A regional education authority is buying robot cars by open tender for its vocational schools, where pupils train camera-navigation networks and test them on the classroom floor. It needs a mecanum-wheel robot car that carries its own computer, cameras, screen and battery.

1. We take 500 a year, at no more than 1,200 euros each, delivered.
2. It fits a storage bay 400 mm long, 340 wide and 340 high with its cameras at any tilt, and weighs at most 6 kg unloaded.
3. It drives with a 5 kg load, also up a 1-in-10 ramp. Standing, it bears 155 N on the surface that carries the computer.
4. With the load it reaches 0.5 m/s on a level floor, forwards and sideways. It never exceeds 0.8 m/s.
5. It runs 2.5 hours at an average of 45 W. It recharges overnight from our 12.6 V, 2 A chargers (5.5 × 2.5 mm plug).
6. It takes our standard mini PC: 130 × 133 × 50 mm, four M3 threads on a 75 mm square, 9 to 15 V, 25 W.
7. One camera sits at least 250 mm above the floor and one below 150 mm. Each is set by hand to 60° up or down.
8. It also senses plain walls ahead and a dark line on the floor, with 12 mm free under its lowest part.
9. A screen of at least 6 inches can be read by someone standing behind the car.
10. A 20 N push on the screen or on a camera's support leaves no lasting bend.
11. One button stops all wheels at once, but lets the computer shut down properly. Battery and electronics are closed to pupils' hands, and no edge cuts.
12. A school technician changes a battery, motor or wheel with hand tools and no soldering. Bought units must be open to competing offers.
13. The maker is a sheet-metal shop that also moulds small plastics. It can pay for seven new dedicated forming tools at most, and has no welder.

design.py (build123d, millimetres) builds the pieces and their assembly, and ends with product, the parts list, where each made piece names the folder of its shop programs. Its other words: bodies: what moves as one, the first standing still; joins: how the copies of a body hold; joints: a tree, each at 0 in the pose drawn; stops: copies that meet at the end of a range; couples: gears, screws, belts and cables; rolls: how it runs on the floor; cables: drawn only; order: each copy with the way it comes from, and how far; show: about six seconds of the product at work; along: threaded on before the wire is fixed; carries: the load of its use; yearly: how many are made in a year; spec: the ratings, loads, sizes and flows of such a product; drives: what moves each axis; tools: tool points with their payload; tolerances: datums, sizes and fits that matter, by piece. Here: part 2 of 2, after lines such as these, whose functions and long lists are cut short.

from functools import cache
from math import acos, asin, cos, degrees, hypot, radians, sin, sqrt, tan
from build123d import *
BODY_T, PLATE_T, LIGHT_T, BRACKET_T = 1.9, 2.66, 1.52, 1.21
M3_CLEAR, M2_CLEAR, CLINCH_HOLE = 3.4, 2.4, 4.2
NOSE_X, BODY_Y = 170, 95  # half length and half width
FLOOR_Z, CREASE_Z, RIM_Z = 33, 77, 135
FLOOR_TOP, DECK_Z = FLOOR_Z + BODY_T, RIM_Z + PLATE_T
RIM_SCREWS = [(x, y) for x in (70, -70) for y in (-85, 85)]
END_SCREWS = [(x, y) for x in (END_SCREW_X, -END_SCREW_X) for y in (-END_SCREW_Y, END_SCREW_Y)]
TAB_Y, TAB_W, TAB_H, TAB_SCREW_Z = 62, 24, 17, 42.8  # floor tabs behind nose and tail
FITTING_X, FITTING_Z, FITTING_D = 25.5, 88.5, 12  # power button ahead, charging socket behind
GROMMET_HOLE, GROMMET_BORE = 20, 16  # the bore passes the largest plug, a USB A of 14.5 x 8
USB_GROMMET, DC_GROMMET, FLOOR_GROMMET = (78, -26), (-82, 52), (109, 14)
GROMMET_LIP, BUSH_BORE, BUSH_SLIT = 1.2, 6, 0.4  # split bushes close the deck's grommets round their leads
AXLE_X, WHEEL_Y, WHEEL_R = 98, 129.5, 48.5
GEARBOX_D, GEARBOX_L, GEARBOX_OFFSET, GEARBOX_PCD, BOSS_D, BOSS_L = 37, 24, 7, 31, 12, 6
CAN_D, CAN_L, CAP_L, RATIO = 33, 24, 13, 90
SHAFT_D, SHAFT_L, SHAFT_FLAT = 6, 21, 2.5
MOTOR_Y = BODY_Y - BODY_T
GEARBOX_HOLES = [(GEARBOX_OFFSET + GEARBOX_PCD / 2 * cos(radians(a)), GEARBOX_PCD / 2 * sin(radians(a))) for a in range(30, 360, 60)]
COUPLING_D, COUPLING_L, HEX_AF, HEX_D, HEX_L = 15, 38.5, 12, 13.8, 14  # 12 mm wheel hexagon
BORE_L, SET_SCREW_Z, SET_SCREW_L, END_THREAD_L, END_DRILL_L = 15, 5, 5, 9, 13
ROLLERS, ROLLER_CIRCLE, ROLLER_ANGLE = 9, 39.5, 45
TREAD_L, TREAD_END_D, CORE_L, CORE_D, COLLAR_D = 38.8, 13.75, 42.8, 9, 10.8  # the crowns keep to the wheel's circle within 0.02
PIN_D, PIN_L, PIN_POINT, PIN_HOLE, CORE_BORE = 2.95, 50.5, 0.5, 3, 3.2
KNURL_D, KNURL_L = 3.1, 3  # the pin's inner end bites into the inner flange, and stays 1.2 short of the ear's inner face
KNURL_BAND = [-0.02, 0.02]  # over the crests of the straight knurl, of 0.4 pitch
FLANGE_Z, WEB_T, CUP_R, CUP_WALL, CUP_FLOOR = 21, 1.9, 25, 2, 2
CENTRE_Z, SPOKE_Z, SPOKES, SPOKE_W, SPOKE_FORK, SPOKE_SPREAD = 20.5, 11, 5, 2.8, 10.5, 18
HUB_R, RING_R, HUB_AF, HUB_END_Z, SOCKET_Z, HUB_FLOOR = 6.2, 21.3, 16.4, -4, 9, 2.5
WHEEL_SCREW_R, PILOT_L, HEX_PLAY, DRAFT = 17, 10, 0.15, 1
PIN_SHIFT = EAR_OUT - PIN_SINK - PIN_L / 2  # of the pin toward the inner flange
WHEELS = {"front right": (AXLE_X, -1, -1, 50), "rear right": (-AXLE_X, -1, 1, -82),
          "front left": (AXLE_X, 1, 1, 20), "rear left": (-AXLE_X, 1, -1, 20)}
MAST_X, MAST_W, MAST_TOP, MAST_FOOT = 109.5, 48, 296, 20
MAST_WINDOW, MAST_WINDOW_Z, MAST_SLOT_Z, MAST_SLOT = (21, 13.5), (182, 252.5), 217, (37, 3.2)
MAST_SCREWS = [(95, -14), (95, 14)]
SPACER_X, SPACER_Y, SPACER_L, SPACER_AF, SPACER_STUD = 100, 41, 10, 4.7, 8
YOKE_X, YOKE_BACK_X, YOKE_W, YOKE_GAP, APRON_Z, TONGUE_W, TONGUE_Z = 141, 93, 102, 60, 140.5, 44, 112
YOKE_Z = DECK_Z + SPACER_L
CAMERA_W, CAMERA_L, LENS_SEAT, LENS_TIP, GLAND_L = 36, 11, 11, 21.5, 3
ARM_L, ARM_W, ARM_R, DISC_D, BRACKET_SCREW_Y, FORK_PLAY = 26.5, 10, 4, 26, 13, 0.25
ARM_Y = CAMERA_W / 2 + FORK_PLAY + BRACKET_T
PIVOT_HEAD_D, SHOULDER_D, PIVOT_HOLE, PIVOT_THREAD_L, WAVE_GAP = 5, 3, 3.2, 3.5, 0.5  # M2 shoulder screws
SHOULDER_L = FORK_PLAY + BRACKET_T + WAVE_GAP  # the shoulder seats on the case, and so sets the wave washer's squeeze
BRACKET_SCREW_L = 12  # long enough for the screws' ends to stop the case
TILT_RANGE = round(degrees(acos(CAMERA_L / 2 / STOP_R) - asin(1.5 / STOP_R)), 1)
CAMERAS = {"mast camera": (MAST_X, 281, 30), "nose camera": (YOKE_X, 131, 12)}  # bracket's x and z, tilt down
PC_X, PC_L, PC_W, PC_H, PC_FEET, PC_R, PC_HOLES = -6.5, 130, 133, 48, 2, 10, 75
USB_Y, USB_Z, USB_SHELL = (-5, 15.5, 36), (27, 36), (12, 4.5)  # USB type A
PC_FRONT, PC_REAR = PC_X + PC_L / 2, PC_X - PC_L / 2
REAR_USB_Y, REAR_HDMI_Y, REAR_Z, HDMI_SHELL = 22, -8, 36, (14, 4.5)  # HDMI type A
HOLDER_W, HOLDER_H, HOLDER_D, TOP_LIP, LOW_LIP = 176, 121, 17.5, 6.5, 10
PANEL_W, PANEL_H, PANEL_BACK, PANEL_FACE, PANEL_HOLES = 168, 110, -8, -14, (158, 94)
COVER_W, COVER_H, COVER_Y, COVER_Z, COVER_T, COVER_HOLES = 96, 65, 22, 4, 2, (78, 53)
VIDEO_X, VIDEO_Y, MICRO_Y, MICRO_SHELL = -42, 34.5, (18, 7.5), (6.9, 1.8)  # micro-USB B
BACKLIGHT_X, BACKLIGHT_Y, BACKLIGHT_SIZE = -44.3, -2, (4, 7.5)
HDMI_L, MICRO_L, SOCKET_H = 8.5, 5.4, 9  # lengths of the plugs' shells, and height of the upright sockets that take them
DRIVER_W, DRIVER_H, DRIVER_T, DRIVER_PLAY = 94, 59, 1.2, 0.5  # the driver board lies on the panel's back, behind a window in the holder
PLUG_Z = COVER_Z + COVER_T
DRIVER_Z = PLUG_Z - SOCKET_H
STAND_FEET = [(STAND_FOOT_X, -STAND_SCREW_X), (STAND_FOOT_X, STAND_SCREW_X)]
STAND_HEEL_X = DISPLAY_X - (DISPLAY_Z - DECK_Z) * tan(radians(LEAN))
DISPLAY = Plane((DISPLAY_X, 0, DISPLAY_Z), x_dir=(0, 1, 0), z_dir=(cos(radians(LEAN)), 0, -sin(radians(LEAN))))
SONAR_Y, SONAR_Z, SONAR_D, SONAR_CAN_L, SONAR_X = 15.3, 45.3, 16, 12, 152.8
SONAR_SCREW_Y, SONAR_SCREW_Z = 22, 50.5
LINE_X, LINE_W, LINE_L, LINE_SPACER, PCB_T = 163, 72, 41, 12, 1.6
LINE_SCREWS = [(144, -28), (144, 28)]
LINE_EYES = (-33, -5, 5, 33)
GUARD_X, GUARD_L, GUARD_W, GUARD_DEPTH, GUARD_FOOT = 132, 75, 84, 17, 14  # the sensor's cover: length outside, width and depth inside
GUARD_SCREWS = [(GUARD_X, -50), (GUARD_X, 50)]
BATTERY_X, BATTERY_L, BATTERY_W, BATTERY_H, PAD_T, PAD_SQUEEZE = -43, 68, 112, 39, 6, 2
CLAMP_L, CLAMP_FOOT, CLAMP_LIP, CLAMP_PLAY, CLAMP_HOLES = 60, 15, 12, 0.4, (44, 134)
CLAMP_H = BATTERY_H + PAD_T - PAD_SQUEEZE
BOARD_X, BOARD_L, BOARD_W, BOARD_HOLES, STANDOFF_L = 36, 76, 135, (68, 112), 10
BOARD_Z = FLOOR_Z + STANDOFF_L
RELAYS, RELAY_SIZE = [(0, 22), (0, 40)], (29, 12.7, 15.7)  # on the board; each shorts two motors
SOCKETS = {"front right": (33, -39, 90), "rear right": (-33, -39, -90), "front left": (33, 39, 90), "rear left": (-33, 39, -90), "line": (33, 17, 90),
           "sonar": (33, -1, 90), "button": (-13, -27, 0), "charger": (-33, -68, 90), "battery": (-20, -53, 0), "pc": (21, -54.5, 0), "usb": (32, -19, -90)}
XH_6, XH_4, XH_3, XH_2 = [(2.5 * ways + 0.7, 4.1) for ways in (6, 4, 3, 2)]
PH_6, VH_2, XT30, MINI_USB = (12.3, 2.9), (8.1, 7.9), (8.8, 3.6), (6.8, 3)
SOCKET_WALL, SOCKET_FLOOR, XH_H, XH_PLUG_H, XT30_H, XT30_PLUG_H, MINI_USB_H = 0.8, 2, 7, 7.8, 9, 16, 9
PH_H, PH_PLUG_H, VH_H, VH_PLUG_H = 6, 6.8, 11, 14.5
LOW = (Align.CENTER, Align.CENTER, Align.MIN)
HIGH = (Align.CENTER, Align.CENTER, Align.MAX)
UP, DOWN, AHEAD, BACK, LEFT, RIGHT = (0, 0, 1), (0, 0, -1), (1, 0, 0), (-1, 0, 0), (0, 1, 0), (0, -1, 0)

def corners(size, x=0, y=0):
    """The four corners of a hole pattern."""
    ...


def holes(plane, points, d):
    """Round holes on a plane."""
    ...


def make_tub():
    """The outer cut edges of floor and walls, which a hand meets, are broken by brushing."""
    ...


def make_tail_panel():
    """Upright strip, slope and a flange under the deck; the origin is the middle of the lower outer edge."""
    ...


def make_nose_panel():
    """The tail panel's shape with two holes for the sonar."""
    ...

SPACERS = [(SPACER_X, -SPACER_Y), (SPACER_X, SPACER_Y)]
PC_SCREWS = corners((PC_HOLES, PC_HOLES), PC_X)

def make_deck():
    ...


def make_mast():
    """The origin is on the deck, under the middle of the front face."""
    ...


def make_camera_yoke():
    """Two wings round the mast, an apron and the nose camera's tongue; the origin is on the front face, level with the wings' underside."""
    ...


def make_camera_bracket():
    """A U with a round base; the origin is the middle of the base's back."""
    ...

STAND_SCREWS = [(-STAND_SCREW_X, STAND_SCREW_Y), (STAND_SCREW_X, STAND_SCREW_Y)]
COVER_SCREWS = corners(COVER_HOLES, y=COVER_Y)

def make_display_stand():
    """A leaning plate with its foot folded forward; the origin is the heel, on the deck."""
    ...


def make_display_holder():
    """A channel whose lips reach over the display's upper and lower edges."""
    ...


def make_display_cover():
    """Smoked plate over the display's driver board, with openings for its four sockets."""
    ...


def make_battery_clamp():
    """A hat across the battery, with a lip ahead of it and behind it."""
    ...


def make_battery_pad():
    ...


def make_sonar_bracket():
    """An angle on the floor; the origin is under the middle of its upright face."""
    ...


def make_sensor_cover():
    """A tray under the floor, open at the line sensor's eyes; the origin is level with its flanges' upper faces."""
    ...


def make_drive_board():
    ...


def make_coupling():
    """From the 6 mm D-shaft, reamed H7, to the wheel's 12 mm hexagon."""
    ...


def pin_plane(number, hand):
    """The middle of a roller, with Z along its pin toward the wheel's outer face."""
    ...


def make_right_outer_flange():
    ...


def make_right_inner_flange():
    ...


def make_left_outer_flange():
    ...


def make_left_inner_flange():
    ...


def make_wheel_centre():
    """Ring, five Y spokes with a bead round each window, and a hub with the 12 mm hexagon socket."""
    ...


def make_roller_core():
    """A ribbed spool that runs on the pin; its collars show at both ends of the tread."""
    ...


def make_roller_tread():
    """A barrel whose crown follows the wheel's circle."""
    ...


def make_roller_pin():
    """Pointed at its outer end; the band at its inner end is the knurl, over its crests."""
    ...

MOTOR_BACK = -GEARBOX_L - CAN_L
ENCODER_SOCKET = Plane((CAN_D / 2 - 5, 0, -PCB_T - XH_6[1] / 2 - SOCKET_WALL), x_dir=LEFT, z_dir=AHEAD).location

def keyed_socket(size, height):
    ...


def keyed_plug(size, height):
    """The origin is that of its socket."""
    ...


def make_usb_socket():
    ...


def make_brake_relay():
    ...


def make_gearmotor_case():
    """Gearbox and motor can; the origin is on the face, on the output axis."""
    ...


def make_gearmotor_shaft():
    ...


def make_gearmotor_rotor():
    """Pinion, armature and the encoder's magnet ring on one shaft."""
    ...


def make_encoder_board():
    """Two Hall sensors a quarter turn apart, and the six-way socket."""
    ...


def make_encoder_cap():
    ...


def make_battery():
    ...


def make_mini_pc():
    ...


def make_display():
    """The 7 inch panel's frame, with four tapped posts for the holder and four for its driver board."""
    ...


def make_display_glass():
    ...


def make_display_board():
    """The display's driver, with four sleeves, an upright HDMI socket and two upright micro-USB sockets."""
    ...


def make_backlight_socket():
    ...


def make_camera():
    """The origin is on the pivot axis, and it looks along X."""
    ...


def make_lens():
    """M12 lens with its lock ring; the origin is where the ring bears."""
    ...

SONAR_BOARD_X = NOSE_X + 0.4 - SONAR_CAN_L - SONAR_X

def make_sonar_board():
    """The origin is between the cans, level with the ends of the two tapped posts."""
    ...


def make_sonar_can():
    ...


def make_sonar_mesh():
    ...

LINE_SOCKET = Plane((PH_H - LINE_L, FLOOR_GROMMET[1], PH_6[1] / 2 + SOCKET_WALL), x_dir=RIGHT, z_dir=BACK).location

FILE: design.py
def make_line_sensor():
    """The origin is the middle of the board's upper front edge; its socket opens rearward, under the floor."""
    with BuildPart() as sensor:
        with BuildSketch():
            with Locations((-LINE_L / 2, 0)):
                RectangleRounded(LINE_L, LINE_W, 1)
            with Locations(*[(x - LINE_X, y) for x, y in LINE_SCREWS]):
                Circle(1.6, mode=Mode.SUBTRACT)
        extrude(amount=-PCB_T)
        extrude(holes(Plane.XY, [(-1.5, y + side * 1.25) for y in LINE_EYES for side in (-1, 1)], 1.2), 0.8)  # the infrared pairs' soldered legs
        add(LINE_SOCKET * keyed_socket(PH_6, PH_H))
    return sensor.part


def make_line_sensor_hood():
    """Shades the four infrared pairs."""
    with BuildPart() as hood:
        with Locations((-5, 0)):
            Box(11, LINE_W + 3, 3, align=HIGH)
            with Locations(*[(0, y, -1) for y in LINE_EYES]):
                Box(8, 6, 2, align=HIGH, mode=Mode.SUBTRACT)
    return hood.part


def make_power_button():
    with BuildPart() as button:
        Cylinder(7.2, 1.5, align=LOW)
        chamfer(button.edges().sort_by(Axis.Z)[-1], 0.8)
        with BuildSketch(Plane.XY.offset(1.5)):
            Circle(4.9)
            Circle(4.7, mode=Mode.SUBTRACT)
        extrude(amount=-1, mode=Mode.SUBTRACT)
        Cylinder(FITTING_D / 2, 12, align=HIGH)
        Cylinder(5, 20, align=HIGH)
    return button.part


def make_charging_socket():
    """For a 5.5 x 2.5 barrel plug."""
    with BuildPart() as socket:
        Cylinder(6.8, 1.8, align=LOW)
        chamfer(socket.edges().sort_by(Axis.Z)[-1], 0.6)
        Cylinder(FITTING_D / 2, 12, align=HIGH)
        Cylinder(5, 20, align=HIGH)
        with BuildSketch(Plane.XZ):
            Polygon((1.25, -8), (2.9, -8), (2.9, 0.8), (4.2, 0.8), (4.6, 1.8), (0, 1.8), (0, 0), (1.25, 0), align=None)
        revolve(axis=Axis.Z, mode=Mode.SUBTRACT)
    return socket.part


def plug(shell, body, relief, cable_d, tongue=False):
    """A straight moulded plug: its shell points to -Z, its body and ribbed relief to +Z."""
    with BuildPart() as part:
        Box(*shell, align=HIGH)
        if tongue:
            with Locations((0, 0.9)):
                Box(10.8, 1.8, shell[2], align=HIGH, mode=Mode.SUBTRACT)
        with BuildSketch():
            RectangleRounded(body[0], body[1], body[1] / 3)
        extrude(amount=body[2])
        chamfer(part.edges().group_by(Axis.Z)[-1], body[1] / 5)
        if relief:
            with Locations((0, 0, body[2])):
                Cylinder(cable_d / 2 + 0.4, relief, align=LOW)
            with Locations(*[(0, 0, body[2] + relief * k / 4 + relief / 8) for k in range(4)]):
                Cylinder(cable_d / 2 + 1.1, relief / 8, align=LOW)
    return part.part


def make_hdmi_plug():
    """Its body is waisted for the fingers."""
    with BuildPart() as part:
        add(plug((*HDMI_SHELL, HDMI_L), (20, 10, 28), 10, 5))
        extrude(holes(Plane.XZ, [(side * 21, z) for side in (-1, 1) for z in (11, 21)], 24), 5, both=True, mode=Mode.SUBTRACT)
        with Locations((0, 5, 15), (0, -5, 15)):
            Box(11, 0.8, 16, mode=Mode.SUBTRACT)
    return part.part


def angled_plug(shell, width):
    """A plug whose lead leaves sideways, along X."""
    with BuildPart() as part:
        add(plug(shell, (width, 8, 14), 0, 0, tongue=shell[:2] == USB_SHELL))
        extrude(holes(Plane.YZ, [(0, 8)], 6.5), width / 2 + 5)
    return part.part


def make_dc_plug():
    """Angled 5.5 x 2.5 barrel plug; the lead leaves along X."""
    with BuildPart() as part:
        Cylinder(2.75, 8.5, align=HIGH)
        Cylinder(5, 13, align=LOW)
        extrude(holes(Plane.YZ, [(0, 8)], 7), 16)
    return part.part


def grommet(t, hole_d=GROMMET_HOLE, bore_d=GROMMET_BORE):
    with BuildPart() as part:
        with BuildSketch(Plane.XZ):
            r, bore, lip = hole_d / 2, bore_d / 2, GROMMET_LIP
            Polygon((bore, -lip), (r + 0.4, -lip), (r + 1, 0), (r, 0), (r, t), (r + 1, t), (r + 0.4, t + lip), (bore, t + lip), align=None)
        revolve(axis=Axis.Z)
    return part.part


def make_lead_bush():
    """Slit on one side, it opens round its lead and is squeezed into a deck grommet; the origin is level with the grommet's underside."""
    with BuildPart() as bush:
        add(grommet(PLATE_T + 2 * GROMMET_LIP, GROMMET_BORE, BUSH_BORE))
        with Locations((GROMMET_BORE / 2, 0, 0)):
            Box(GROMMET_BORE, BUSH_SLIT, GROMMET_HOLE, mode=Mode.SUBTRACT)
    return bush.part


def make_cable_tie():
    """Through the mast's left slot and round its edge; the origin is on the front face, at the slot's outer side."""
    span = MAST_W / 2 - BRACKET_SCREW_Y - MAST_SLOT[1] / 2
    with BuildPart() as tie:
        with BuildSketch():
            with Locations((-3.4, span / 2)):
                RectangleRounded(8.8, span + 2, 1)
                Rectangle(6.8, span, mode=Mode.SUBTRACT)
        extrude(amount=1.25, both=True)
        with Locations((-9.3, span / 2)):
            Box(3.4, 4.5, 4.5)
    return tie.part


# ---------------------------------------------------------------- standard parts

def pan_screw(d, length, head, height, point=0.3):
    """ISO 7045, with its cross recess."""
    with BuildPart() as screw:
        Cylinder(head / 2, height, align=LOW)
        fillet(screw.edges().sort_by(Axis.Z)[-1], height * 0.5)
        Cylinder(d / 2, length, align=HIGH)
        chamfer(screw.edges().sort_by(Axis.Z)[0], point)
        with Locations((0, 0, height)):
            for angle in (0, 90):
                Box(head * 0.5, d * 0.22, height * 0.6, rotation=(0, 0, angle), align=HIGH, mode=Mode.SUBTRACT)
    return screw.part


def cap_screw(d, length, head, key):
    """ISO 4762, with its hexagon socket."""
    with BuildPart() as screw:
        Cylinder(head / 2, d, align=LOW)
        chamfer(screw.edges().sort_by(Axis.Z)[-1], d / 10)
        Cylinder(d / 2, length, align=HIGH)
        chamfer(screw.edges().sort_by(Axis.Z)[0], d / 10)
        with BuildSketch(Plane.XY.offset(d)):
            RegularPolygon(key / 2, 6, major_radius=False)
        extrude(amount=-0.55 * d, mode=Mode.SUBTRACT)
    return screw.part


def make_pivot_screw():
    """M2 shoulder screw; its wave washer is captive in the neck under the head."""
    with BuildPart() as screw:
        add(pan_screw(2, SHOULDER_L + PIVOT_THREAD_L, PIVOT_HEAD_D, 1.4, 0.3))
        Cylinder(1.3, SHOULDER_L, align=HIGH)
        with Locations((0, 0, -SHOULDER_L)):
            Cylinder(SHOULDER_D / 2, SHOULDER_L - WAVE_GAP - 0.2, align=LOW)
    return screw.part


def make_set_screw():
    with BuildPart() as screw:
        Cylinder(2, SET_SCREW_L, align=HIGH)
        chamfer(screw.edges().sort_by(Axis.Z)[0], 0.45)
        with BuildSketch():
            RegularPolygon(1, 6, major_radius=False)
        extrude(amount=-1.5, mode=Mode.SUBTRACT)
    return screw.part


def hex_nut(d, af, height, stud=0):
    """A nut or spacer; with a stud below, its own thread is blind."""
    with BuildPart() as nut:
        with BuildSketch():
            RegularPolygon(af / 2, 6, major_radius=False)
        extrude(amount=height)
        with Locations((0, 0, height)):
            Cylinder(d / 2, height - 3 * bool(stud), align=HIGH, mode=Mode.SUBTRACT)
        if stud:
            Cylinder(d / 2, stud, align=HIGH)
    return nut.part


def ring(bore, outside, height, shank=0):
    """A washer, a standoff or, with a shank below, a self-clinching nut."""
    with BuildPart() as part:
        Cylinder(outside / 2, height, align=LOW)
        if shank:
            Cylinder(CLINCH_HOLE / 2, shank, align=HIGH)
        Cylinder(bore / 2, 4 * height, mode=Mode.SUBTRACT)
    return part.part


# ---------------------------------------------------------------- places

def facing(point, way, x_dir=None):
    """The place at point whose Z points that way."""
    return Plane(point, x_dir=x_dir, z_dir=way).location


def level(points, z, way):
    return [facing((x, y, z), way) for x, y in points]


def on_display(points, z, way):
    return [DISPLAY.location * place for place in level(points, z, way)]


MOTORS = [facing((x, side * MOTOR_Y, WHEEL_R), (0, side, 0), UP) for x, side, _, _ in WHEELS.values()]
HUBS = [facing((x, side * WHEEL_Y, WHEEL_R), (0, side, 0), (sin(radians(a)), 0, cos(radians(a)))) for x, side, _, a in WHEELS.values()]
HANDS = [hand for _, _, hand, _ in WHEELS.values()]
COUPLINGS = [hub * Pos(Z=SOCKET_Z - COUPLING_L) for hub in HUBS]
ROLLER_PLACES = [hub * pin_plane(k, hand) for hub, hand in zip(HUBS, HANDS) for k in range(ROLLERS)]
BRACKETS = [Pos(x, 0, z) for x, z, _ in CAMERAS.values()]
PIVOTS = [Pos(x + ARM_L, 0, z) * Rot(Y=tilt) for x, z, tilt in CAMERAS.values()]
TAB_WAYS = [(way, y) for way in (1, -1) for y in (-TAB_Y, TAB_Y)]
FITTINGS = [facing((x, -BODY_Y, FITTING_Z), RIGHT) for x in (FITTING_X, -FITTING_X)]
SONAR = Pos(SONAR_X, 0, SONAR_Z)
CANS = [SONAR * facing((SONAR_BOARD_X, y, 0), AHEAD) for y in (-SONAR_Y, SONAR_Y)]
LINE_Z = FLOOR_Z - LINE_SPACER
ENCODERS = [place * Pos(GEARBOX_OFFSET, 0, MOTOR_BACK) for place in MOTORS]
ON_BOARD = {name: Location((BOARD_X + x, y, BOARD_Z + PCB_T), (0, 0, angle)) for name, (x, y, angle) in SOCKETS.items()}
SIX_WAYS = [ON_BOARD[name] for name in WHEELS]
LINE_WAYS = [ON_BOARD["line"], Pos(LINE_X, 0, LINE_Z) * LINE_SOCKET]
TIE_Z = 222.5

if __name__ == "__main__":
    m3x6, m3x8, m3x12, m3x14 = (pan_screw(3, length, 5.6, 2.4) for length in (6, 8, BRACKET_SCREW_L, 14))
    cap_m3x6, cap_m3x8, pivot_screw = cap_screw(3, 6, 5.5, 2.5), cap_screw(3, 8, 5.5, 2.5), make_pivot_screw()
    m2x5, m4x10, tapping = pan_screw(2, 5, 4, 1.6, 0.2), pan_screw(4, 10, 8, 3.1, 0.45), pan_screw(2.9, 13, 5.5, 2.4, 1.1)
    clinch, standoff, wave = ring(3, 6.3, 1.5, 0.9), ring(3, CLINCH_HOLE, STANDOFF_L), ring(2.7, 6, WAVE_GAP)
    nut, panel_nut = hex_nut(3, 5.5, 4), hex_nut(FITTING_D, 14, 2.5)
    spacer, long_spacer = hex_nut(3, SPACER_AF, SPACER_L, SPACER_STUD), hex_nut(3, SPACER_AF, LINE_SPACER)
    case, shaft, rotor, encoder, cap = make_gearmotor_case(), make_gearmotor_shaft(), make_gearmotor_rotor(), make_encoder_board(), make_encoder_cap()
    coupling, set_screw, centre = make_coupling(), make_set_screw(), make_wheel_centre()
    right_outer, right_inner, left_outer, left_inner = make_right_outer_flange(), make_right_inner_flange(), make_left_outer_flange(), make_left_inner_flange()
    core, tread, pin = make_roller_core(), make_roller_tread(), make_roller_pin()
    bracket, camera, lens, can, mesh = make_camera_bracket(), make_camera(), make_lens(), make_sonar_can(), make_sonar_mesh()
    camera_plug, deck_grommet = plug((*USB_SHELL, 8.5), (15, 7.5, 22), 10, 3, tongue=True), grommet(PLATE_T)
    six_way_socket, six_way_plug = keyed_socket(XH_6, XH_H), keyed_plug(XH_6, XH_PLUG_H)
    line_plug = keyed_plug(PH_6, PH_PLUG_H)
    lead_bush, brake_relay = make_lead_bush(), make_brake_relay()
    assembly = Compound(children=[
        Location((0, 0, FLOOR_Z)) * make_tub(),  # Tub-1
        Location((NOSE_X, 0, FLOOR_Z)) * make_nose_panel(),  # Nose panel-1
        Location((-NOSE_X, 0, FLOOR_Z), (0, 0, 180)) * make_tail_panel(),  # Tail panel-1
        Location((0, 0, RIM_Z)) * make_deck(),  # Deck-1
        Location((MAST_X, 0, DECK_Z)) * make_mast(),  # Mast-1
        Location((YOKE_X, 0, YOKE_Z)) * make_camera_yoke(),  # Camera yoke-1
        Location((STAND_HEEL_X, 0, DECK_Z)) * make_display_stand(),  # Display stand-1
        DISPLAY.location * make_display_holder(),  # Display holder-1
        DISPLAY.location * Pos(0, COVER_Y, COVER_Z) * make_display_cover(),  # Display cover-1
        DISPLAY.location * make_display(),  # Display-1
        DISPLAY.location * make_display_glass(),  # Display glass-1
        DISPLAY.location * make_display_board(),  # Display board-1
        DISPLAY.location * Pos(BACKLIGHT_X, BACKLIGHT_Y, DRIVER_Z) * make_backlight_socket(),  # Backlight socket-1
        Location((PC_X, 0, DECK_Z)) * make_mini_pc(),  # Mini PC-1
        Location((BATTERY_X, 0, FLOOR_TOP)) * make_battery(),  # Battery-1
        Location((BATTERY_X, 0, FLOOR_TOP + CLAMP_H - PAD_T)) * make_battery_pad(),  # Battery pad-1
        Location((BATTERY_X, 0, FLOOR_TOP)) * make_battery_clamp(),  # Battery clamp-1
        Location((BOARD_X, 0, BOARD_Z)) * make_drive_board(),  # Drive board-1
        *[Pos(BOARD_X + x, y, BOARD_Z + PCB_T) * brake_relay for x, y in RELAYS],  # Brake relay
        *[place * six_way_socket for place in SIX_WAYS],  # Six-way socket
        *[place * six_way_plug for place in SIX_WAYS],  # Six-way plug
        ON_BOARD["sonar"] * keyed_socket(XH_4, XH_H),  # Four-way socket-1
        ON_BOARD["sonar"] * keyed_plug(XH_4, XH_PLUG_H),  # Four-way plug-1
        ON_BOARD["charger"] * keyed_socket(XH_3, XH_H),  # Three-way socket-1
        ON_BOARD["charger"] * keyed_plug(XH_3, XH_PLUG_H),  # Three-way plug-1
        ON_BOARD["button"] * keyed_socket(XH_2, XH_H),  # Two-way socket-1
        ON_BOARD["button"] * keyed_plug(XH_2, XH_PLUG_H),  # Two-way plug-1
        ON_BOARD["line"] * keyed_socket(PH_6, PH_H),  # Line socket-1
        *[place * line_plug for place in LINE_WAYS],  # Line plug
        ON_BOARD["battery"] * keyed_socket(XT30, XT30_H),  # XT30 socket-1
        ON_BOARD["battery"] * keyed_plug(XT30, XT30_PLUG_H),  # XT30 plug-1
        ON_BOARD["pc"] * keyed_socket(VH_2, VH_H),  # PC supply socket-1
        ON_BOARD["pc"] * keyed_plug(VH_2, VH_PLUG_H),  # PC supply plug-1
        ON_BOARD["usb"] * make_usb_socket(),  # Mini-USB socket-1
        ON_BOARD["usb"] * Pos(Z=MINI_USB_H) * plug((*MINI_USB, 6.5), (10, 6.5, 14), 4, 3.5),  # Mini-USB plug-1
        Location((SONAR_X, 0, FLOOR_TOP)) * make_sonar_bracket(),  # Sonar bracket-1
        SONAR * make_sonar_board(),  # Sonar board-1
        *[place * can for place in CANS],  # Sonar can
        *[place * Pos(Z=SONAR_CAN_L - 1.5) * mesh for place in CANS],  # Sonar mesh
        Location((LINE_X, 0, LINE_Z)) * make_line_sensor(),  # Line sensor-1
        Location((LINE_X, 0, LINE_Z - PCB_T)) * make_line_sensor_hood(),  # Line sensor hood-1
        Location((GUARD_X, 0, FLOOR_Z)) * make_sensor_cover(),  # Sensor cover-1
        FITTINGS[0] * make_power_button(),  # Power button-1
        FITTINGS[1] * make_charging_socket(),  # Charging socket-1
        *[place * Pos(Z=-BODY_T) * Rot(X=180) * panel_nut for place in FITTINGS],  # Panel nut
        *[place * case for place in MOTORS],  # Gearmotor case
        *[hub * Pos(Z=MOTOR_Y - WHEEL_Y) * shaft for hub in HUBS],  # Gearmotor shaft
        *[place * Pos(GEARBOX_OFFSET, 0) * rotor for place in MOTORS],  # Gearmotor rotor
        *[place * encoder for place in ENCODERS],  # Encoder board
        *[place * cap for place in ENCODERS],  # Encoder cap
        *[place * ENCODER_SOCKET * six_way_plug for place in ENCODERS],  # Motor plug
        *[place * Pos(x, y, BODY_T) * m3x6 for place in MOTORS for x, y in GEARBOX_HOLES],  # Motor screw
        *[place * coupling for place in COUPLINGS],  # Coupling
        *[place * facing((SHAFT_FLAT + SET_SCREW_L, 0, SET_SCREW_Z), AHEAD) * set_screw for place in COUPLINGS],  # Set screw
        *[hub * centre for hub in HUBS],  # Wheel centre
        *[hub * right_outer for hub, hand in zip(HUBS, HANDS) if hand > 0],  # Right-hand outer flange
        *[hub * Rot(X=180) * right_inner for hub, hand in zip(HUBS, HANDS) if hand > 0],  # Right-hand inner flange
        *[hub * left_outer for hub, hand in zip(HUBS, HANDS) if hand < 0],  # Left-hand outer flange
        *[hub * Rot(X=180) * left_inner for hub, hand in zip(HUBS, HANDS) if hand < 0],  # Left-hand inner flange
        *[hub * Rot(Z=k * 360 / SPOKES) * facing((WHEEL_SCREW_R, 0, -CUP_FLOOR), DOWN) * tapping for hub in HUBS for k in range(SPOKES)],  # Flange screw
        *[hub * Pos(Z=SOCKET_Z + HUB_FLOOR) * m4x10 for hub in HUBS],  # Hub screw
        *[place * core for place in ROLLER_PLACES],  # Roller core
        *[place * tread for place in ROLLER_PLACES],  # Roller tread
        *[place * Pos(Z=-PIN_SHIFT) * pin for place in ROLLER_PLACES],  # Roller pin
        *[place * bracket for place in BRACKETS],  # Camera bracket
        *[place * camera for place in PIVOTS],  # Camera
        *[place * facing((LENS_SEAT, 0, 0), AHEAD) * lens for place in PIVOTS],  # Lens
        *[place * facing((0, side * ARM_Y, 0), (0, side, 0)) * wave for place in PIVOTS for side in (-1, 1)],  # Wave washer
        *[place * facing((0, side * (ARM_Y + WAVE_GAP), 0), (0, side, 0)) * pivot_screw for place in PIVOTS for side in (-1, 1)],  # Pivot screw
        *[place * facing((-PLATE_T, side * BRACKET_SCREW_Y, 0), BACK) * m3x12 for place in BRACKETS for side in (-1, 1)],  # Bracket screw
        *[place * facing((BRACKET_T, side * BRACKET_SCREW_Y, 0), AHEAD) * nut for place in BRACKETS for side in (-1, 1)],  # Bracket nut
        *[place * spacer for place in level(SPACERS, DECK_Z, UP)],  # Yoke spacer
        *[place * m3x8 for place in level(SPACERS, YOKE_Z + PLATE_T, UP)],  # Yoke screw
        *[place * cap_m3x8 for place in level(RIM_SCREWS + END_SCREWS, DECK_Z, UP)],  # Deck screw
        *[place * m3x8 for place in level(MAST_SCREWS, DECK_Z + PLATE_T, UP)],  # Mast screw
        *[place * m3x8 for place in level(PC_SCREWS, RIM_Z, DOWN)],  # PC screw
        *[place * m3x8 for place in level(STAND_FEET, RIM_Z, DOWN)],  # Stand screw
        *[facing((way * NOSE_X, y, TAB_SCREW_Z), (way, 0, 0)) * cap_m3x6 for way, y in TAB_WAYS],  # Panel screw
        *[place * cap_m3x6 for place in on_display(STAND_SCREWS, PLATE_T, UP)],  # Holder screw
        *[place * cap_m3x6 for place in on_display(corners(PANEL_HOLES), 0, UP)],  # Display screw
        *[place * m3x14 for place in on_display(COVER_SCREWS, PLUG_Z, UP)],  # Cover screw
        *[place * m3x6 for place in level(corners(CLAMP_HOLES, BATTERY_X), FLOOR_TOP + LIGHT_T, UP)],  # Clamp screw
        *[place * m3x6 for place in level(corners(BOARD_HOLES, BOARD_X), BOARD_Z + PCB_T, UP)],  # Board screw
        *[place * standoff for place in level(corners(BOARD_HOLES, BOARD_X), FLOOR_Z, UP)],  # Board standoff
        *[place * m3x8 for place in level(LINE_SCREWS, FLOOR_TOP + LIGHT_T, UP)],  # Sonar bracket screw
        *[place * long_spacer for place in level(LINE_SCREWS, LINE_Z, UP)],  # Sensor spacer
        *[place * m3x6 for place in level(LINE_SCREWS, LINE_Z - PCB_T, DOWN)],  # Sensor screw
        *[place * m3x6 for place in level(GUARD_SCREWS, FLOOR_Z - LIGHT_T, DOWN)],  # Sensor cover screw
        *[facing((SONAR_X - LIGHT_T, y, SONAR_SCREW_Z), BACK) * m2x5 for y in (-SONAR_SCREW_Y, SONAR_SCREW_Y)],  # Sonar screw
        *[place * clinch for place in level(RIM_SCREWS + END_SCREWS, RIM_Z - BODY_T, DOWN)],  # Rim nut
        *[facing((way * (NOSE_X - 2 * BODY_T), y, TAB_SCREW_Z), (-way, 0, 0)) * clinch for way, y in TAB_WAYS],  # Tab nut
        *[place * clinch for place in level(corners(CLAMP_HOLES, BATTERY_X), FLOOR_Z, DOWN)],  # Floor nut
        *[place * clinch for place in level(GUARD_SCREWS, FLOOR_TOP, UP)],  # Sensor cover nut
        *[place * clinch for place in level(MAST_SCREWS, RIM_Z, DOWN)],  # Deck nut
        *[place * nut for place in level(SPACERS, RIM_Z, DOWN)],  # Spacer nut
        *[place * clinch for place in level(STAND_FEET, DECK_Z + PLATE_T, UP)],  # Stand nut
        *[place * clinch for place in on_display(STAND_SCREWS, -LIGHT_T, DOWN)],  # Holder nut
        *[place * deck_grommet for place in level([USB_GROMMET, DC_GROMMET], RIM_Z, UP)],  # Deck grommet
        *[place * lead_bush for place in level([USB_GROMMET, DC_GROMMET], RIM_Z - GROMMET_LIP, UP)],  # Lead bush
        Location((*FLOOR_GROMMET, FLOOR_Z)) * grommet(BODY_T),  # Floor grommet-1
        facing((PC_FRONT, USB_Y[0], DECK_Z + USB_Z[0]), AHEAD, LEFT) * plug((*USB_SHELL, 8.5), (14.5, 8, 15), 4, 3.5, tongue=True),  # Board USB plug-1
        *[facing((PC_FRONT, USB_Y[2], DECK_Z + z), AHEAD, LEFT) * camera_plug for z in USB_Z],  # Camera plug
        DISPLAY.location * facing((VIDEO_X, VIDEO_Y, PLUG_Z), UP, LEFT) * make_hdmi_plug(),  # HDMI plug-1
        DISPLAY.location * facing((VIDEO_X, MICRO_Y[0], PLUG_Z), UP, LEFT) * plug((*MICRO_SHELL, MICRO_L), (10, 6, 11), 4, 3),  # Micro-USB plug-1
        facing((PC_REAR, REAR_HDMI_Y, DECK_Z + REAR_Z), BACK, RIGHT) * angled_plug((*HDMI_SHELL, HDMI_L), 20),  # Angled HDMI plug-1
        facing((PC_REAR, REAR_USB_Y, DECK_Z + USB_Z[0]), BACK, RIGHT) * angled_plug((*USB_SHELL, 8.5), 15),  # Angled USB plug-1
        facing((PC_REAR, REAR_USB_Y, DECK_Z + USB_Z[1]), BACK, RIGHT) * plug((*USB_SHELL, 8.5), (15, 7, 8), 0, 0, tongue=True),  # Gamepad receiver-1
        facing((PC_REAR, DC_GROMMET[1], DECK_Z + REAR_Z), BACK, DOWN) * make_dc_plug(),  # DC plug-1
        Location((MAST_X, BRACKET_SCREW_Y + MAST_SLOT[1] / 2, TIE_Z)) * make_cable_tie(),  # Cable tie-1
    ])


# ---------------------------------------------------------------- product

def copies(name, count, first=1):
    return [f"{name}-{first + k}" for k in range(count)]


def point(place, *local):
    return list((place * Pos(*local)).position)


def way(place, *local):
    return list((place * Pos(*local)).position - place.position)


def thread(d, pitch, start, end, male=False):
    return {"male": male, "d": d, "pitch": pitch, "from": list(start), "to": list(end)}


def made(name, material, finish, **more):
    return {name: {"folder": name.lower().replace(" ", "_").replace("-", "_"), "material": material, "finish": finish, **more}}


def bought(name, finish, material, grams, **more):
    return {"bought": name, "finish": finish, "material": material, "grams": grams, **more}


def put(names, source=UP, travel=20):
    return {"put": [names] if isinstance(names, str) else names, "from": list(source), "travel": travel}


def lead(d, finish, start, points, end, first="frame"):
    """A cable that leaves its first point along start and reaches its last along end."""
    p = [Vector(*q) for q in points]
    ways = [start, *[((b - a).normalized() / (b - a).length + (c - b).normalized() / (c - b).length).normalized() for a, b, c in zip(p, p[1:], p[2:])], end]
    if (p[-1] - p[-2]).normalized().dot(Vector(end)) > 0.999:  # a straight run into the plug
        ways[-2] = end
    return {"d": d, "finish": finish, "through": [[first if k == 0 else "frame", list(q), list(w)] for k, (q, w) in enumerate(zip(p, ways))]}


def socket(name, height):
    return point(ON_BOARD[name], 0, 0, height)


GEARMOTOR = "JGB37-520 gear motor 12 V 1.2 A, spur gearbox 1:90, 122 rpm, Hall encoder"
PANEL = "7 inch HDMI display 1024 x 600, 5 V 0.5 A"
DRIVER = "HDMI driver board for a 7 inch display, 5 V"
PIVOT_UNIT = "M2 shoulder screw, shoulder 3 x 2, with captive wave washer"
SONAR_UNIT = "ultrasonic range sensor 5 V 15 mA"
LINE_UNIT = "four-channel infrared line sensor 3.3 V 40 mA"
ALUMINIUM, BLACK = "aluminium 5052-H32", "#1b1c1f anodised aluminium"
OUT = way(DISPLAY.location, 0, 0, 1)
INTO = way(DISPLAY.location, 0, 0, -1)

pieces = {
    **{k: v for name in ("Tub", "Nose panel", "Tail panel", "Deck", "Mast", "Camera yoke", "Display stand", "Display holder", "Battery clamp", "Sonar bracket", "Sensor cover")
       for k, v in made(name, ALUMINIUM, BLACK).items()},
    **made("Camera bracket", "steel DC01", "blackened steel"),
    **made("Display cover", "acrylic", "#17191c plastic"),
    **made("Battery pad", "foam", "dark grey foam"),
    **made("Drive board", "FR4", "green"),
    **made("Coupling", "brass C360", "brass"),
    **made("Wheel centre", "ABS", "#85858a plastic"),
    **{k: v for hand in ("Right", "Left") for side in ("outer", "inner") for k, v in made(f"{hand}-hand {side} flange", "ABS", "#0e0e10 plastic").items()},
    **made("Roller core", "PA6", "white plastic"),
    **made("Roller tread", "TPE", "#3a3e44 rubber"),  # a grade that bonds to polyamide
    **made("Roller pin", "stainless steel 304", "stainless steel"),
    "Gearmotor case": bought(GEARMOTOR, "zinc steel", "steel", 140, threads=[thread(3, 0.5, (x, y, 0), (x, y, -6)) for x, y in GEARBOX_HOLES]),
    "Gearmotor shaft": bought(GEARMOTOR, "steel", "steel", 10),
    "Gearmotor rotor": bought(GEARMOTOR, "copper", "steel", 34),
    "Encoder board": bought(GEARMOTOR, "green plastic", "FR4", 4),
    "Encoder cap": bought(GEARMOTOR, "black plastic", "ABS", 2),
    "Battery": bought("lithium-ion battery pack 3S4P 11.1 V 12 Ah, 12 A continuous, with thermistor and protection board that trips at 24 A", "#2456b0 plastic", "PVC", 620),
    "Mini PC": bought("x86 mini PC 12 V 25 W with blower, input 9 to 15 V", "#34353b paint", "aluminium", 550,
                      threads=[thread(3, 0.5, (x, y, 0), (x, y, 7)) for x, y in corners((PC_HOLES, PC_HOLES))]),
    "Display": bought(PANEL, "stainless steel", "steel", 175,
                      threads=[*[thread(3, 0.5, (x, y, -LIGHT_T), (x, y, -LIGHT_T - 6)) for x, y in corners(PANEL_HOLES)],
                               *[thread(3, 0.5, (x, y, DRIVER_Z - DRIVER_T), (x, y, DRIVER_Z - DRIVER_T - 5)) for x, y in COVER_SCREWS]]),
    "Display glass": bought(PANEL, "#08090c plastic", "glass", 50),
    "Display board": bought(DRIVER, "#14181c plastic", "FR4", 28),
    "Backlight socket": bought(DRIVER, "white plastic", "PA6", 0.3),
    "Camera": bought("USB box camera 720p 5 V 0.2 A, 36 x 36", "#232429 paint", "aluminium", 26,
                     threads=[thread(12, 0.5, (LENS_SEAT, 0, 0), (LENS_SEAT - 8, 0, 0)),
                              *[thread(2, 0.4, (0, side * CAMERA_W / 2, 0), (0, side * (CAMERA_W / 2 - 4.5), 0)) for side in (-1, 1)]]),
    "Lens": bought("M12 lens, 120 degrees", "#101114 plastic", "aluminium", 5, threads=[thread(12, 0.5, (0, 0, 0), (0, 0, -6), male=True)]),
    "Sonar board": bought(SONAR_UNIT, "#1d4f9c plastic", "FR4", 5,
                          threads=[thread(2, 0.4, (0, y, SONAR_SCREW_Z - SONAR_Z), (5, y, SONAR_SCREW_Z - SONAR_Z)) for y in (-SONAR_SCREW_Y, SONAR_SCREW_Y)]),
    "Sonar can": bought(SONAR_UNIT, "aluminium", "aluminium", 2),
    "Sonar mesh": bought(SONAR_UNIT, "#3b3d42 paint", "steel", 0.1),
    "Line sensor": bought(LINE_UNIT, "#55565a plastic", "FR4", 11),
    "Line sensor hood": bought(LINE_UNIT, "black plastic", "ABS", 2),
    "Power button": bought("latching metal push button switch 12 mm, 24 V 2 A", "stainless steel", "stainless steel", 9, threads=[thread(FITTING_D, 0.75, (0, 0, 0), (0, 0, -12), male=True)]),
    "Charging socket": bought("metal DC panel socket 5.5 x 2.5, 5 A", "nickel", "brass", 8, threads=[thread(FITTING_D, 0.75, (0, 0, 0), (0, 0, -12), male=True)]),
    "Panel nut": bought("panel nut M12 x 0.75", "chrome", "brass", 1.2, threads=[thread(FITTING_D, 0.75, (0, 0, 0), (0, 0, 2.5))]),
    "Yoke spacer": bought("hexagon spacer M3 x 10, male and female", "brass", "brass", 1.5,
                          threads=[thread(3, 0.5, (0, 0, 0), (0, 0, -SPACER_STUD), male=True), thread(3, 0.5, (0, 0, SPACER_L), (0, 0, 3))]),
    "Sensor spacer": bought("hexagon spacer M3 x 12, female", "brass", "brass", 1.3, threads=[thread(3, 0.5, (0, 0, 0), (0, 0, LINE_SPACER))]),
    "Deck grommet": bought("rubber grommet, bore 16, for a 20 hole in 2.5 sheet", "black rubber", "rubber", 0.9),
    "Floor grommet": bought("rubber grommet, bore 16, for a 20 hole in 2 sheet", "black rubber", "rubber", 0.8),
    "Board USB plug": bought("USB A plug of a moulded lead", "white plastic", "PVC", 12),
    "Camera plug": bought("USB A plug of the camera's lead", "black plastic", "PVC", 12),
    "HDMI plug": bought("HDMI plug of a moulded lead", "black plastic", "PVC", 14),
    "Micro-USB plug": bought("micro-USB plug of a moulded lead", "black plastic", "PVC", 5),
    "Angled HDMI plug": bought("angled HDMI plug of a moulded lead", "black plastic", "PVC", 12),
    "Angled USB plug": bought("angled USB A plug of a moulded lead", "black plastic", "PVC", 7),
    "Gamepad receiver": bought("2.4 GHz USB gamepad dongle", "black plastic", "ABS", 3),  # sits in a rear USB socket of the PC
    "DC plug": bought("angled DC plug 5.5 x 2.5 of a moulded lead, 5 A", "black plastic", "PVC", 12),
    **{f"{count}-way socket": bought(f"JST XH {count.lower()}-way upright header, 3 A", "white plastic", "PA6", 0.5) for count in ("Six", "Four", "Three", "Two")},
    **{f"{count}-way plug": bought(f"JST XH {count.lower()}-way plug with crimped contacts, 3 A", "white plastic", "PA6", 1) for count in ("Six", "Four", "Three", "Two")},
    "Motor plug": bought("JST XH six-way plug with crimped contacts, 3 A", "white plastic", "PA6", 1),
    "Line socket": bought("JST PH six-way upright header, 2 A", "white plastic", "PA6", 0.4),
    "Line plug": bought("JST PH six-way plug with crimped contacts, 2 A", "white plastic", "PA6", 0.6),
    "PC supply socket": bought("JST VH two-way shrouded upright header, 10 A", "white plastic", "PA6", 0.9),
    "PC supply plug": bought("JST VH two-way plug with crimped contacts, 10 A", "white plastic", "PA6", 1.2),
    "XT30 socket": bought("XT30 upright board connector, 15 A", "yellow plastic", "PA6", 1),
    "XT30 plug": bought("XT30 lead connector, 15 A", "yellow plastic", "PA6", 1.5),
    "Mini-USB socket": bought("upright mini-USB B socket", "stainless steel", "steel", 0.8),
    "Mini-USB plug": bought("mini-USB plug of a moulded lead", "white plastic", "PVC", 5),
    "Cable tie": bought("cable tie 2.5 x 100", "black plastic", "PA6", 0.3),
    "Brake relay": bought("12 V relay, two change-over contacts 8 A, coil 0.4 W, 29 x 12.7 x 15.7", "black plastic", "PA6", 14),
    "Lead bush": bought("split rubber bush, bore 6, for a 16 hole 5 deep", "black rubber", "rubber", 1.5),
    # Every machine screw and set screw has a nylon locking patch on its thread
    **{name: {"bought": "ISO7045 M3x6"} for name in ("Motor screw", "Clamp screw", "Board screw", "Sensor screw", "Sensor cover screw")},
    **{name: {"bought": "ISO7045 M3x8"} for name in ("Yoke screw", "Mast screw", "PC screw", "Stand screw", "Sonar bracket screw")},
    **{name: {"bought": "ISO4762 M3x6", "finish": "stainless steel"} for name in ("Panel screw", "Holder screw", "Display screw")},
    "Deck screw": {"bought": "ISO4762 M3x8", "finish": "stainless steel"},
    "Cover screw": {"bought": "ISO7045 M3x14"},
    "Bracket screw": {"bought": f"ISO7045 M3x{BRACKET_SCREW_L}"},
    "Sonar screw": {"bought": "ISO7045 M2x5"},

    **{name: {"bought": "CLINCH M3"} for name in ("Rim nut", "Tab nut", "Floor nut", "Deck nut", "Stand nut", "Holder nut", "Sensor cover nut")},
    "Hub screw": {"bought": "ISO7045 M4x10"},
    "Flange screw": {"bought": "TAPPING 2.9x13"},
    "Set screw": {"bought": "ISO4026 M4x5"},
    **{name: {"bought": "ISO10511 M3"} for name in ("Bracket nut", "Spacer nut")},
    "Board standoff": {"bought": "STANDOFF M3x10"},
    "Pivot screw": bought(PIVOT_UNIT, "stainless steel", "stainless steel", 0.35,
                          threads=[thread(2, 0.4, (0, 0, -SHOULDER_L), (0, 0, -SHOULDER_L - PIVOT_THREAD_L), male=True)]),
    "Wave washer": bought(PIVOT_UNIT, "blackened steel", "spring steel", 0.05),  # drawn flat, as fitted; free it stands 1.1 high
}

bodies, joints, couples, drives, stops, tyres, motor_steps, wheel_steps, camera_steps = {"frame": ["Tub-1"]}, [], [], [], [], [], [], [], {}
joins = [[copy, sheet, "press"] for sheet, pressed in (
    ("Tub-1", copies("Rim nut", 4) + copies("Tab nut", 4) + copies("Floor nut", 4) + copies("Board standoff", 4) + copies("Sensor cover nut", 2)),
    ("Nose panel-1", copies("Rim nut", 2, 5)), ("Tail panel-1", copies("Rim nut", 2, 7)), ("Deck-1", copies("Deck nut", 2)),
    ("Display stand-1", copies("Stand nut", 2)), ("Display holder-1", copies("Holder nut", 2)),
    ("Mini PC-1", ["Board USB plug-1", *copies("Camera plug", 2), "Angled HDMI plug-1", "Angled USB plug-1", "Gamepad receiver-1", "DC plug-1"]),
    ("Display board-1", ["HDMI plug-1", "Micro-USB plug-1"])) for copy in pressed]
board_sockets = [*copies("Six-way socket", 4), "Four-way socket-1", "Three-way socket-1", "Two-way socket-1", "Line socket-1", "XT30 socket-1", "PC supply socket-1", "Mini-USB socket-1"]
board_plugs = [copy.replace("socket", "plug") for copy in board_sockets]
joins += [[copy, "Drive board-1", "solder"] for copy in [*board_sockets, *copies("Brake relay", 2)]] + [[*pair, "press"] for pair in zip(board_plugs, board_sockets)]
joins += [[*pair, "press"] for pair in zip(copies("Motor plug", 4), copies("Encoder board", 4))] + [["Line plug-2", "Line sensor-1", "press"]]
# The grommets are squeezed into their holes and spring out behind the sheet
joins += [["Battery pad-1", "Battery clamp-1", "glue"], ["Cable tie-1", "Mast-1", "tie"], ["Backlight socket-1", "Display board-1", "solder"], ["Floor grommet-1", "Tub-1", "snap"],
          *[[copy, "Deck-1", "snap"] for copy in copies("Deck grommet", 2)],
          *[[*pair, "snap"] for pair in zip(copies("Lead bush", 2), copies("Deck grommet", 2))]]

for i, (name, (x, side, hand, _)) in enumerate(WHEELS.items()):
    n, hub, wheel, out, inward = i + 1, HUBS[i], f"{name} wheel", (0, side, 0), (0, -side, 0)
    outer, inner = (f"{'Right' if hand > 0 else 'Left'}-hand {face} flange-{HANDS[:n].count(hand)}" for face in ("outer", "inner"))
    first, screws = i * ROLLERS + 1, copies("Flange screw", SPOKES, i * SPOKES + 1)
    bodies[wheel] = [f"Gearmotor shaft-{n}", f"Coupling-{n}", f"Set screw-{n}", f"Hub screw-{n}", f"Wheel centre-{n}", outer, inner, *screws, *copies("Roller pin", ROLLERS, first)]
    bodies[f"{name} rotor"] = [f"Gearmotor rotor-{n}"]
    joints.append({"name": wheel, "type": "hinge", "on": "frame", "moves": wheel, "at": point(hub, 0, 0, 0), "axis": LEFT})
    joints.append({"name": f"{name} rotor", "type": "hinge", "on": "frame", "moves": f"{name} rotor", "at": point(MOTORS[i], GEARBOX_OFFSET, 0, -GEARBOX_L), "axis": LEFT})
    couples.append({"follows": f"{name} rotor", "drive": wheel, "ratio": RATIO, "between": [f"Gearmotor rotor-{n}", f"Gearmotor shaft-{n}"], "unit": True})
    # 0.6 N m at the rated 1.2 A, 1.35 N m at the bridge's limit of 2.5 A; 122 rpm, unloaded, gives 0.62 m/s
    drives.append({"joint": wheel, "by": [f"Gearmotor case-{n}", f"Gearmotor shaft-{n}"], "rated": 0.6, "peak": 1.35, "speed": 732, "brake": False})
    tyres.append([wheel, *copies("Roller tread", ROLLERS, first)])
    steps = [{"put": [f"Wheel centre-{n}"]}, put(outer, inward, 45), put(inner, inward, 30), put(screws, inward, 35)]
    for k in range(first, first + ROLLERS):
        place, roller = ROLLER_PLACES[k - 1], f"{name} roller {k - first + 1}"
        bodies[roller] = [f"Roller core-{k}", f"Roller tread-{k}"]
        joints.append({"name": roller, "type": "hinge", "on": wheel, "moves": roller, "at": point(place, 0, 0, 0), "axis": way(place, 0, 0, 1)})
        joins += [[f"Roller tread-{k}", f"Roller core-{k}", "overmould"], [f"Roller pin-{k}", inner, "press"]]
        # The tread is moulded round the core and its ribs, and not pushed on
        steps += [{"group": roller, "steps": [{"put": [f"Roller core-{k}"]}, put(f"Roller tread-{k}", way(place, 0, 0, 1), CORE_L)]},
                  put(f"@{roller}", way(place, 1, 0, 0), 30), put(f"Roller pin-{k}", way(place, 0, 0, -1), PIN_L + 10)]
    motor_steps += [{"put": [f"{part}-{n}" for part in ("Gearmotor case", "Gearmotor shaft", "Gearmotor rotor", "Encoder board", "Encoder cap")],
                     "path": [[0, -side * 30, 0], [0, 0, 130]]}, put(copies("Motor screw", 6, 6 * i + 1), out)]
    wheel_steps += [put(f"Coupling-{n}", out, 25), put(f"Set screw-{n}", way(hub, 1, 0, 0), 8),
                    {"group": wheel, "steps": steps}, put(f"@{wheel}", out, 50), put(f"Hub screw-{n}", out, 30)]

for i, (name, (x, z, tilt)) in enumerate(CAMERAS.items()):
    n, pair = i + 1, 2 * i + 1
    bodies[name] = [f"Camera-{n}", f"Lens-{n}", *copies("Pivot screw", 2, pair), *copies("Wave washer", 2, pair)]
    limits = [-TILT_RANGE - tilt, TILT_RANGE - tilt]
    stops += [{"joint": f"{name} tilt", "at": limit, "between": [f"Camera-{n}", f"Bracket screw-{pair}"]} for limit in limits]
    # The wave washers press the fork's arms onto the case, and hold about 0.06 N m against 0.013 from the lead and the camera's weight
    joints.append({"name": f"{name} tilt", "type": "hinge", "on": "frame", "moves": name, "at": [x + ARM_L, 0, z], "axis": LEFT, "range": limits,
                   "holds_by": [f"Wave washer-{pair}", f"Camera bracket-{n}"]})
    camera_steps[name] = [put(f"Camera bracket-{n}", AHEAD), put(copies("Bracket screw", 2, pair), BACK, 60), put(copies("Bracket nut", 2, pair), AHEAD, 35),
                          put(f"Camera-{n}", AHEAD, 30), put(f"Lens-{n}", way(PIVOTS[i], 1, 0, 0)),
                          *[put([f"Pivot screw-{k}", f"Wave washer-{k}"], side, 10) for k, side in ((pair, RIGHT), (pair + 1, LEFT))]]

order = [
    {"put": ["Tub-1"]},
    put(copies("Rim nut", 4), DOWN, 10), put(copies("Tab nut", 2), BACK, 10), put(copies("Tab nut", 2, 3), AHEAD, 10),
    put(copies("Floor nut", 4), DOWN, 10), put(copies("Board standoff", 4), DOWN), put(copies("Sensor cover nut", 2), UP, 10), put("Floor grommet-1"),
    *motor_steps,
    {"group": "board", "steps": [{"put": ["Drive board-1"]}, put([*board_sockets, *copies("Brake relay", 2)])]}, put("@board", UP, 110), put(copies("Board screw", 4)),
    put("Battery-1", UP, 110),
    {"group": "clamp", "steps": [{"put": ["Battery clamp-1"]}, put("Battery pad-1", DOWN, 50)]}, put("@clamp", UP, 110), put(copies("Clamp screw", 4)),
    {"group": "sonar", "steps": [{"put": ["Sonar bracket-1"]}, put(["Sonar board-1", *copies("Sonar can", 2), *copies("Sonar mesh", 2)], AHEAD), put(copies("Sonar screw", 2), BACK)]},
    put("@sonar", UP, 60), put(copies("Sonar bracket screw", 2)), put(copies("Sensor spacer", 2), DOWN, 10),
    put(["Line sensor-1", "Line sensor hood-1"], DOWN, 12), put(copies("Sensor screw", 2), DOWN, 10),
    put("Line plug-2", BACK, 10),  # the lead's other plug goes up through the floor grommet
    put(["Power button-1", "Charging socket-1"], RIGHT, 30), put(copies("Panel nut", 2), LEFT, 22),
    put(copies("Motor plug", 4), UP, 70), put(board_plugs, UP, 100),  # the PC's supply lead and USB lead now hang from the board, with their outer ends free
    put("Sensor cover-1", DOWN, 30), put(copies("Sensor cover screw", 2), DOWN, 10),
    {"group": "nose", "steps": [{"put": ["Nose panel-1"]}, put(copies("Rim nut", 2, 5), DOWN, 10)]}, put("@nose", AHEAD, 80), put(copies("Panel screw", 2), AHEAD),
    {"group": "tail", "steps": [{"put": ["Tail panel-1"]}, put(copies("Rim nut", 2, 7), DOWN, 10)]}, put("@tail", BACK, 80), put(copies("Panel screw", 2, 3), BACK),
    {"group": "yoke", "steps": [{"put": ["Camera yoke-1"]}, *camera_steps["nose camera"]]},
    {"group": "deck", "steps": [
        {"put": ["Deck-1"]}, put(copies("Deck nut", 2), DOWN, 10), put(copies("Deck grommet", 2)),
        put("Mast-1"), put(copies("Mast screw", 2)),
        put(copies("Yoke spacer", 2)), put(copies("Spacer nut", 2), DOWN, 10), put("@yoke", AHEAD, 50), put(copies("Yoke screw", 2)),
        *camera_steps["mast camera"],
        put("Mini PC-1", UP, 60), put(copies("PC screw", 4), DOWN),
        put(copies("Camera plug", 2), AHEAD, 10), {"put": ["Cable tie-1"], "in_place": "tied"}]},
    # The two free ends go up through the deck's grommets as it is lowered; nothing stands over its eight screws yet
    put("@deck", UP, 130), put(copies("Deck screw", 8), UP, 12),
    put(copies("Lead bush", 2)),  # each is opened round its lead
    put("Board USB plug-1", AHEAD, 10), put(["DC plug-1", "Angled HDMI plug-1", "Angled USB plug-1", "Gamepad receiver-1"], BACK, 12),
    {"group": "display", "steps": [
        {"put": ["Display holder-1"]}, put(copies("Holder nut", 2), INTO, 25),
        {"put": ["Display-1", "Display glass-1"], "path": [way(DISPLAY.location, 0, 0, -1.75), [0, -HOLDER_W - 5, 0]]}, put(copies("Display screw", 4), OUT),
        put(["Display board-1", "Backlight socket-1"], OUT), put("Display cover-1", OUT), put(copies("Cover screw", 4), OUT)]},
    {"group": "stand", "steps": [{"put": ["Display stand-1"]}, put(copies("Stand nut", 2), UP, 5),
                                 put("@display", INTO, 30), put(copies("Holder screw", 2), OUT, 10)]},
    # The display goes on after the deck and comes off first: a straight driver reaches its two screws through the holes in the floor
    put("@stand", BACK, 80), put(copies("Stand screw", 2), DOWN, RIM_Z - FLOOR_Z + 10), put(["HDMI plug-1", "Micro-USB plug-1"], OUT, 10),
    *wheel_steps,
]

# Supply rails
#   Battery, 9 to 12.6 V, 12 A continuous, tripping at 24 A: to the drive board's inlet, where it parts into two branches, each with its own fuse and transistor.
#   Motor branch, 10 A fuse: four AT8236 bridges. Each is limited to 2.5 A, and after 25 ms a shared limiter holds the four together to 7 A,
#     which at stall still chops to 2.4 A in every winding; the controller stops a wheel that stays stalled.
#     The power button alone holds this branch on, so it stops all drives at once.
#     Two relays, 0.07 A together, hang on this branch too. Without current they short the motors' windings;
#     the controller starts the bridges only when the relays have opened.
#   Computer branch, 7.5 A fuse, 4.9 A at most: the PC with its USB loads, 3.1 A, and the 5 V converter, 1.8 A.
#     When the button is let out, the controller holds this branch on until the PC has shut down.
#   The pack so gives 11.97 A at most, and 15 A for 25 ms. At 10.5 V the controller stops the drives and has the PC shut down;
#     until then the PC, which needs 9 V, gets 9.4 V or more, also in that peak.
#   Charging socket, 12.6 V 2 A from the charger: through a resettable fuse, a cut-off above 13.6 V and a blocking diode to the pack; unplugged, its pin is dead.
#   5 V, 5 A from the XL4015: sonar, and 3 A to the servo and light ports.   3.3 V, 0.8 A from the AMS1117: controller, inertial sensor, encoders, line sensor.
#   USB 5 V from the PC: both cameras, the display and the gamepad receiver.
# Each motor's six-wire lead carries its bridge's two outputs, the encoder's supply and its two channels to a timer of the controller.
# The motors have no brakes; the bridges short their windings, or the relays when the motor branch is off. The white USB lead carries the PC's speed commands.
cables = []
XH_TOP, PH_TOP, VH_TOP, XT30_TOP = (SOCKET_FLOOR + height for height in (XH_PLUG_H, PH_PLUG_H, VH_PLUG_H, XT30_PLUG_H))
ARCH = 18
for name, place in zip(WHEELS, ENCODERS):
    (x0, y0, z0), (x1, y1, z1) = point(place * ENCODER_SOCKET, 0, 0, XH_TOP), socket(name, XH_TOP)
    arch = min(abs(x1 - x0) / 2, ARCH)
    over = [(x, y0, z0 + arch) for x in ((x0 + arch, x1 - arch) if x1 > x0 else (x0 - arch,))]
    cables.append(lead(3.5, "red plastic", UP, [(x0, y0, z0), *over, (x1, y1, z0), (x1, y1, z1)], DOWN))
BATTERY_LEAD_X, BATTERY_TOP = BATTERY_X + BATTERY_L / 2 - 2, FLOOR_TOP + BATTERY_H
cables += [
    # Inside the body: battery, charging socket, button, PC supply, sonar and line sensor
    lead(4, "red plastic", UP, [(BATTERY_LEAD_X, -49, BATTERY_TOP - 1), (2.5, -51, 86.5), socket("battery", 28), socket("battery", XT30_TOP)], DOWN),
    lead(3, "black rubber", LEFT, [point(FITTINGS[1], 0, 0, -20), (-21, -60, 90), (-6, -55, 90), (2, -65, 81), socket("charger", 22), socket("charger", XH_TOP)], DOWN),
    lead(2.5, "black rubber", LEFT, [point(FITTINGS[0], 0, 0, -20), (FITTING_X, -45, 86), socket("button", 24), socket("button", XH_TOP)], DOWN),
    lead(3.5, "black rubber", UP, [socket("pc", VH_TOP), socket("pc", 48), (45, -42, 114), (15, -10, 116), (5, 45, 112), (-25, 68, 106), (-62, 60, 108),
                                   (*DC_GROMMET, 128), (*DC_GROMMET, 142), (PC_REAR - 8, DC_GROMMET[1], DECK_Z + REAR_Z - 16)], UP),
    lead(3, "grey plastic", BACK, [(SONAR_X - 4, 0, SONAR_Z + 5), (125, 0, 54), (104, 0, 68), (83, 0, 74), socket("sonar", 16), socket("sonar", XH_TOP)], DOWN),
    lead(3, "grey plastic", BACK, [point(LINE_WAYS[1], 0, 0, PH_TOP), (*FLOOR_GROMMET, FLOOR_Z + 1), (107, 15, 60), (88, 16, 77), socket("line", 16), socket("line", PH_TOP)], DOWN),
    # PC to drive board; like the PC's supply lead, it has a loop inside that lets the deck be lifted by 130
    lead(3.5, "white plastic", AHEAD, [(PC_FRONT + 19, USB_Y[0], DECK_Z + USB_Z[0]), (89, -13, 163), (84, -26, 153), (*USB_GROMMET, 142), (*USB_GROMMET, 128), (72, -2, 108), (58, 30, 100), (38, 32, 96), (32, 8, 96), (51, -13, 96), socket("usb", 33), socket("usb", MINI_USB_H + 18)], DOWN),
    # Display: video lead, supply lead and the panel's flat cable
    lead(5, "black rubber", OUT, [point(DISPLAY.location, VIDEO_X, VIDEO_Y, PLUG_Z + 38), (-1.5, -45, 229), (-7, -46, 219), (-26, -50, 206), (-48, -63, 194), (-72, -71, 183),
                                  (-88, -58, 176), (-87, -42, 173), (PC_REAR - 8, REAR_HDMI_Y - 15, DECK_Z + REAR_Z)], LEFT),
    lead(3, "black rubber", OUT, [point(DISPLAY.location, VIDEO_X, MICRO_Y[0], PLUG_Z + 15), (-28, -37, 235), (-23, -31, 220), (-22, -28, 207), (-30, -32, 197), (-48, -39, 193),
                                  (-69, -45, 191), (-80, -46, 180), (-80, -29, 165), (PC_REAR - 8, REAR_USB_Y - 12.5, DECK_Z + USB_Z[0])], LEFT),
    lead(0.3, "#c98a2b plastic", INTO, [point(DISPLAY.location, 0, COVER_Y, DRIVER_Z - DRIVER_T), point(DISPLAY.location, 0, COVER_Y, PANEL_BACK)], INTO),
    lead(3, "black rubber", way(PIVOTS[0], -1, 0, 0), [point(PIVOTS[0], -CAMERA_L / 2 - GLAND_L, 0, 0), (118, 9, 290), (117, 21, 289), (106, 31, 281), (102, 25, 264), (104.5, 20, 245),
                                                       (104.5, 20, TIE_Z), (102, 34, 213), (104, 58, 201), (109, 71, 182), (110, 62, 167), (105, 44, 162),
                                                       (PC_FRONT + 32, USB_Y[2], DECK_Z + USB_Z[0])], BACK, first="mast camera"),
    lead(3, "black rubber", way(PIVOTS[1], -1, 0, 0), [point(PIVOTS[1], -CAMERA_L / 2 - GLAND_L, 0, 0), (150, 8, 136), (151, 15, 139), (163, 24, 156), (165, 28, 166), (148, 44, 176), (120, 45, 179),
                                                       (106, 31, 188), (98, 25, 199), (94, 37, 211), (95, 48, 208), (98, 70, 193), (101, 78, 179), (104, 69, 167), (104, 48, 169),
                                                       (PC_FRONT + 32, USB_Y[2], DECK_Z + USB_Z[1])], BACK, first="nose camera"),
]

product = {
    "name": "Mecanum-wheel deep learning robot car",
    "yearly": 500,
    "pieces": pieces,
    "bodies": bodies,
    "joins": joins,
    "joints": joints,
    "stops": stops,
    "couples": couples,
    "drives": drives,
    "tools": [{"on": "Mini PC-1", "at": [PC_X, 0, DECK_Z + PC_FEET + PC_H], "payload_kg": 5}],
    "rolls": {"along": AHEAD, "wheels": tyres},  # with its wheels opposed it also runs sideways and turns on the spot
    "cables": cables,
    "order": order,
    "tolerances": {"Roller pin": {"features": [{"at": [KNURL_D / 2, 0, (KNURL_L - PIN_L) / 2], "size": KNURL_BAND}]}},
    "carries": [{"on": ["Deck-1"], "newtons": 155}],
    "spec": {"grams": 5050, "size": [362, 301, 300], "volts": 12.6, "watts": 45, "run_hours": 2.5},  # the mass is an estimate
    "show": [
        {"move": {"mast camera tilt": -70, "nose camera tilt": -45}, "seconds": 1},
        {"move": {"mast camera tilt": 0, "nose camera tilt": 25}, "seconds": 1},
        {"move": {"roll": 400}, "seconds": 2},
        {"move": {"roll": 0, "nose camera tilt": 0}, "seconds": 2},
    ],
}
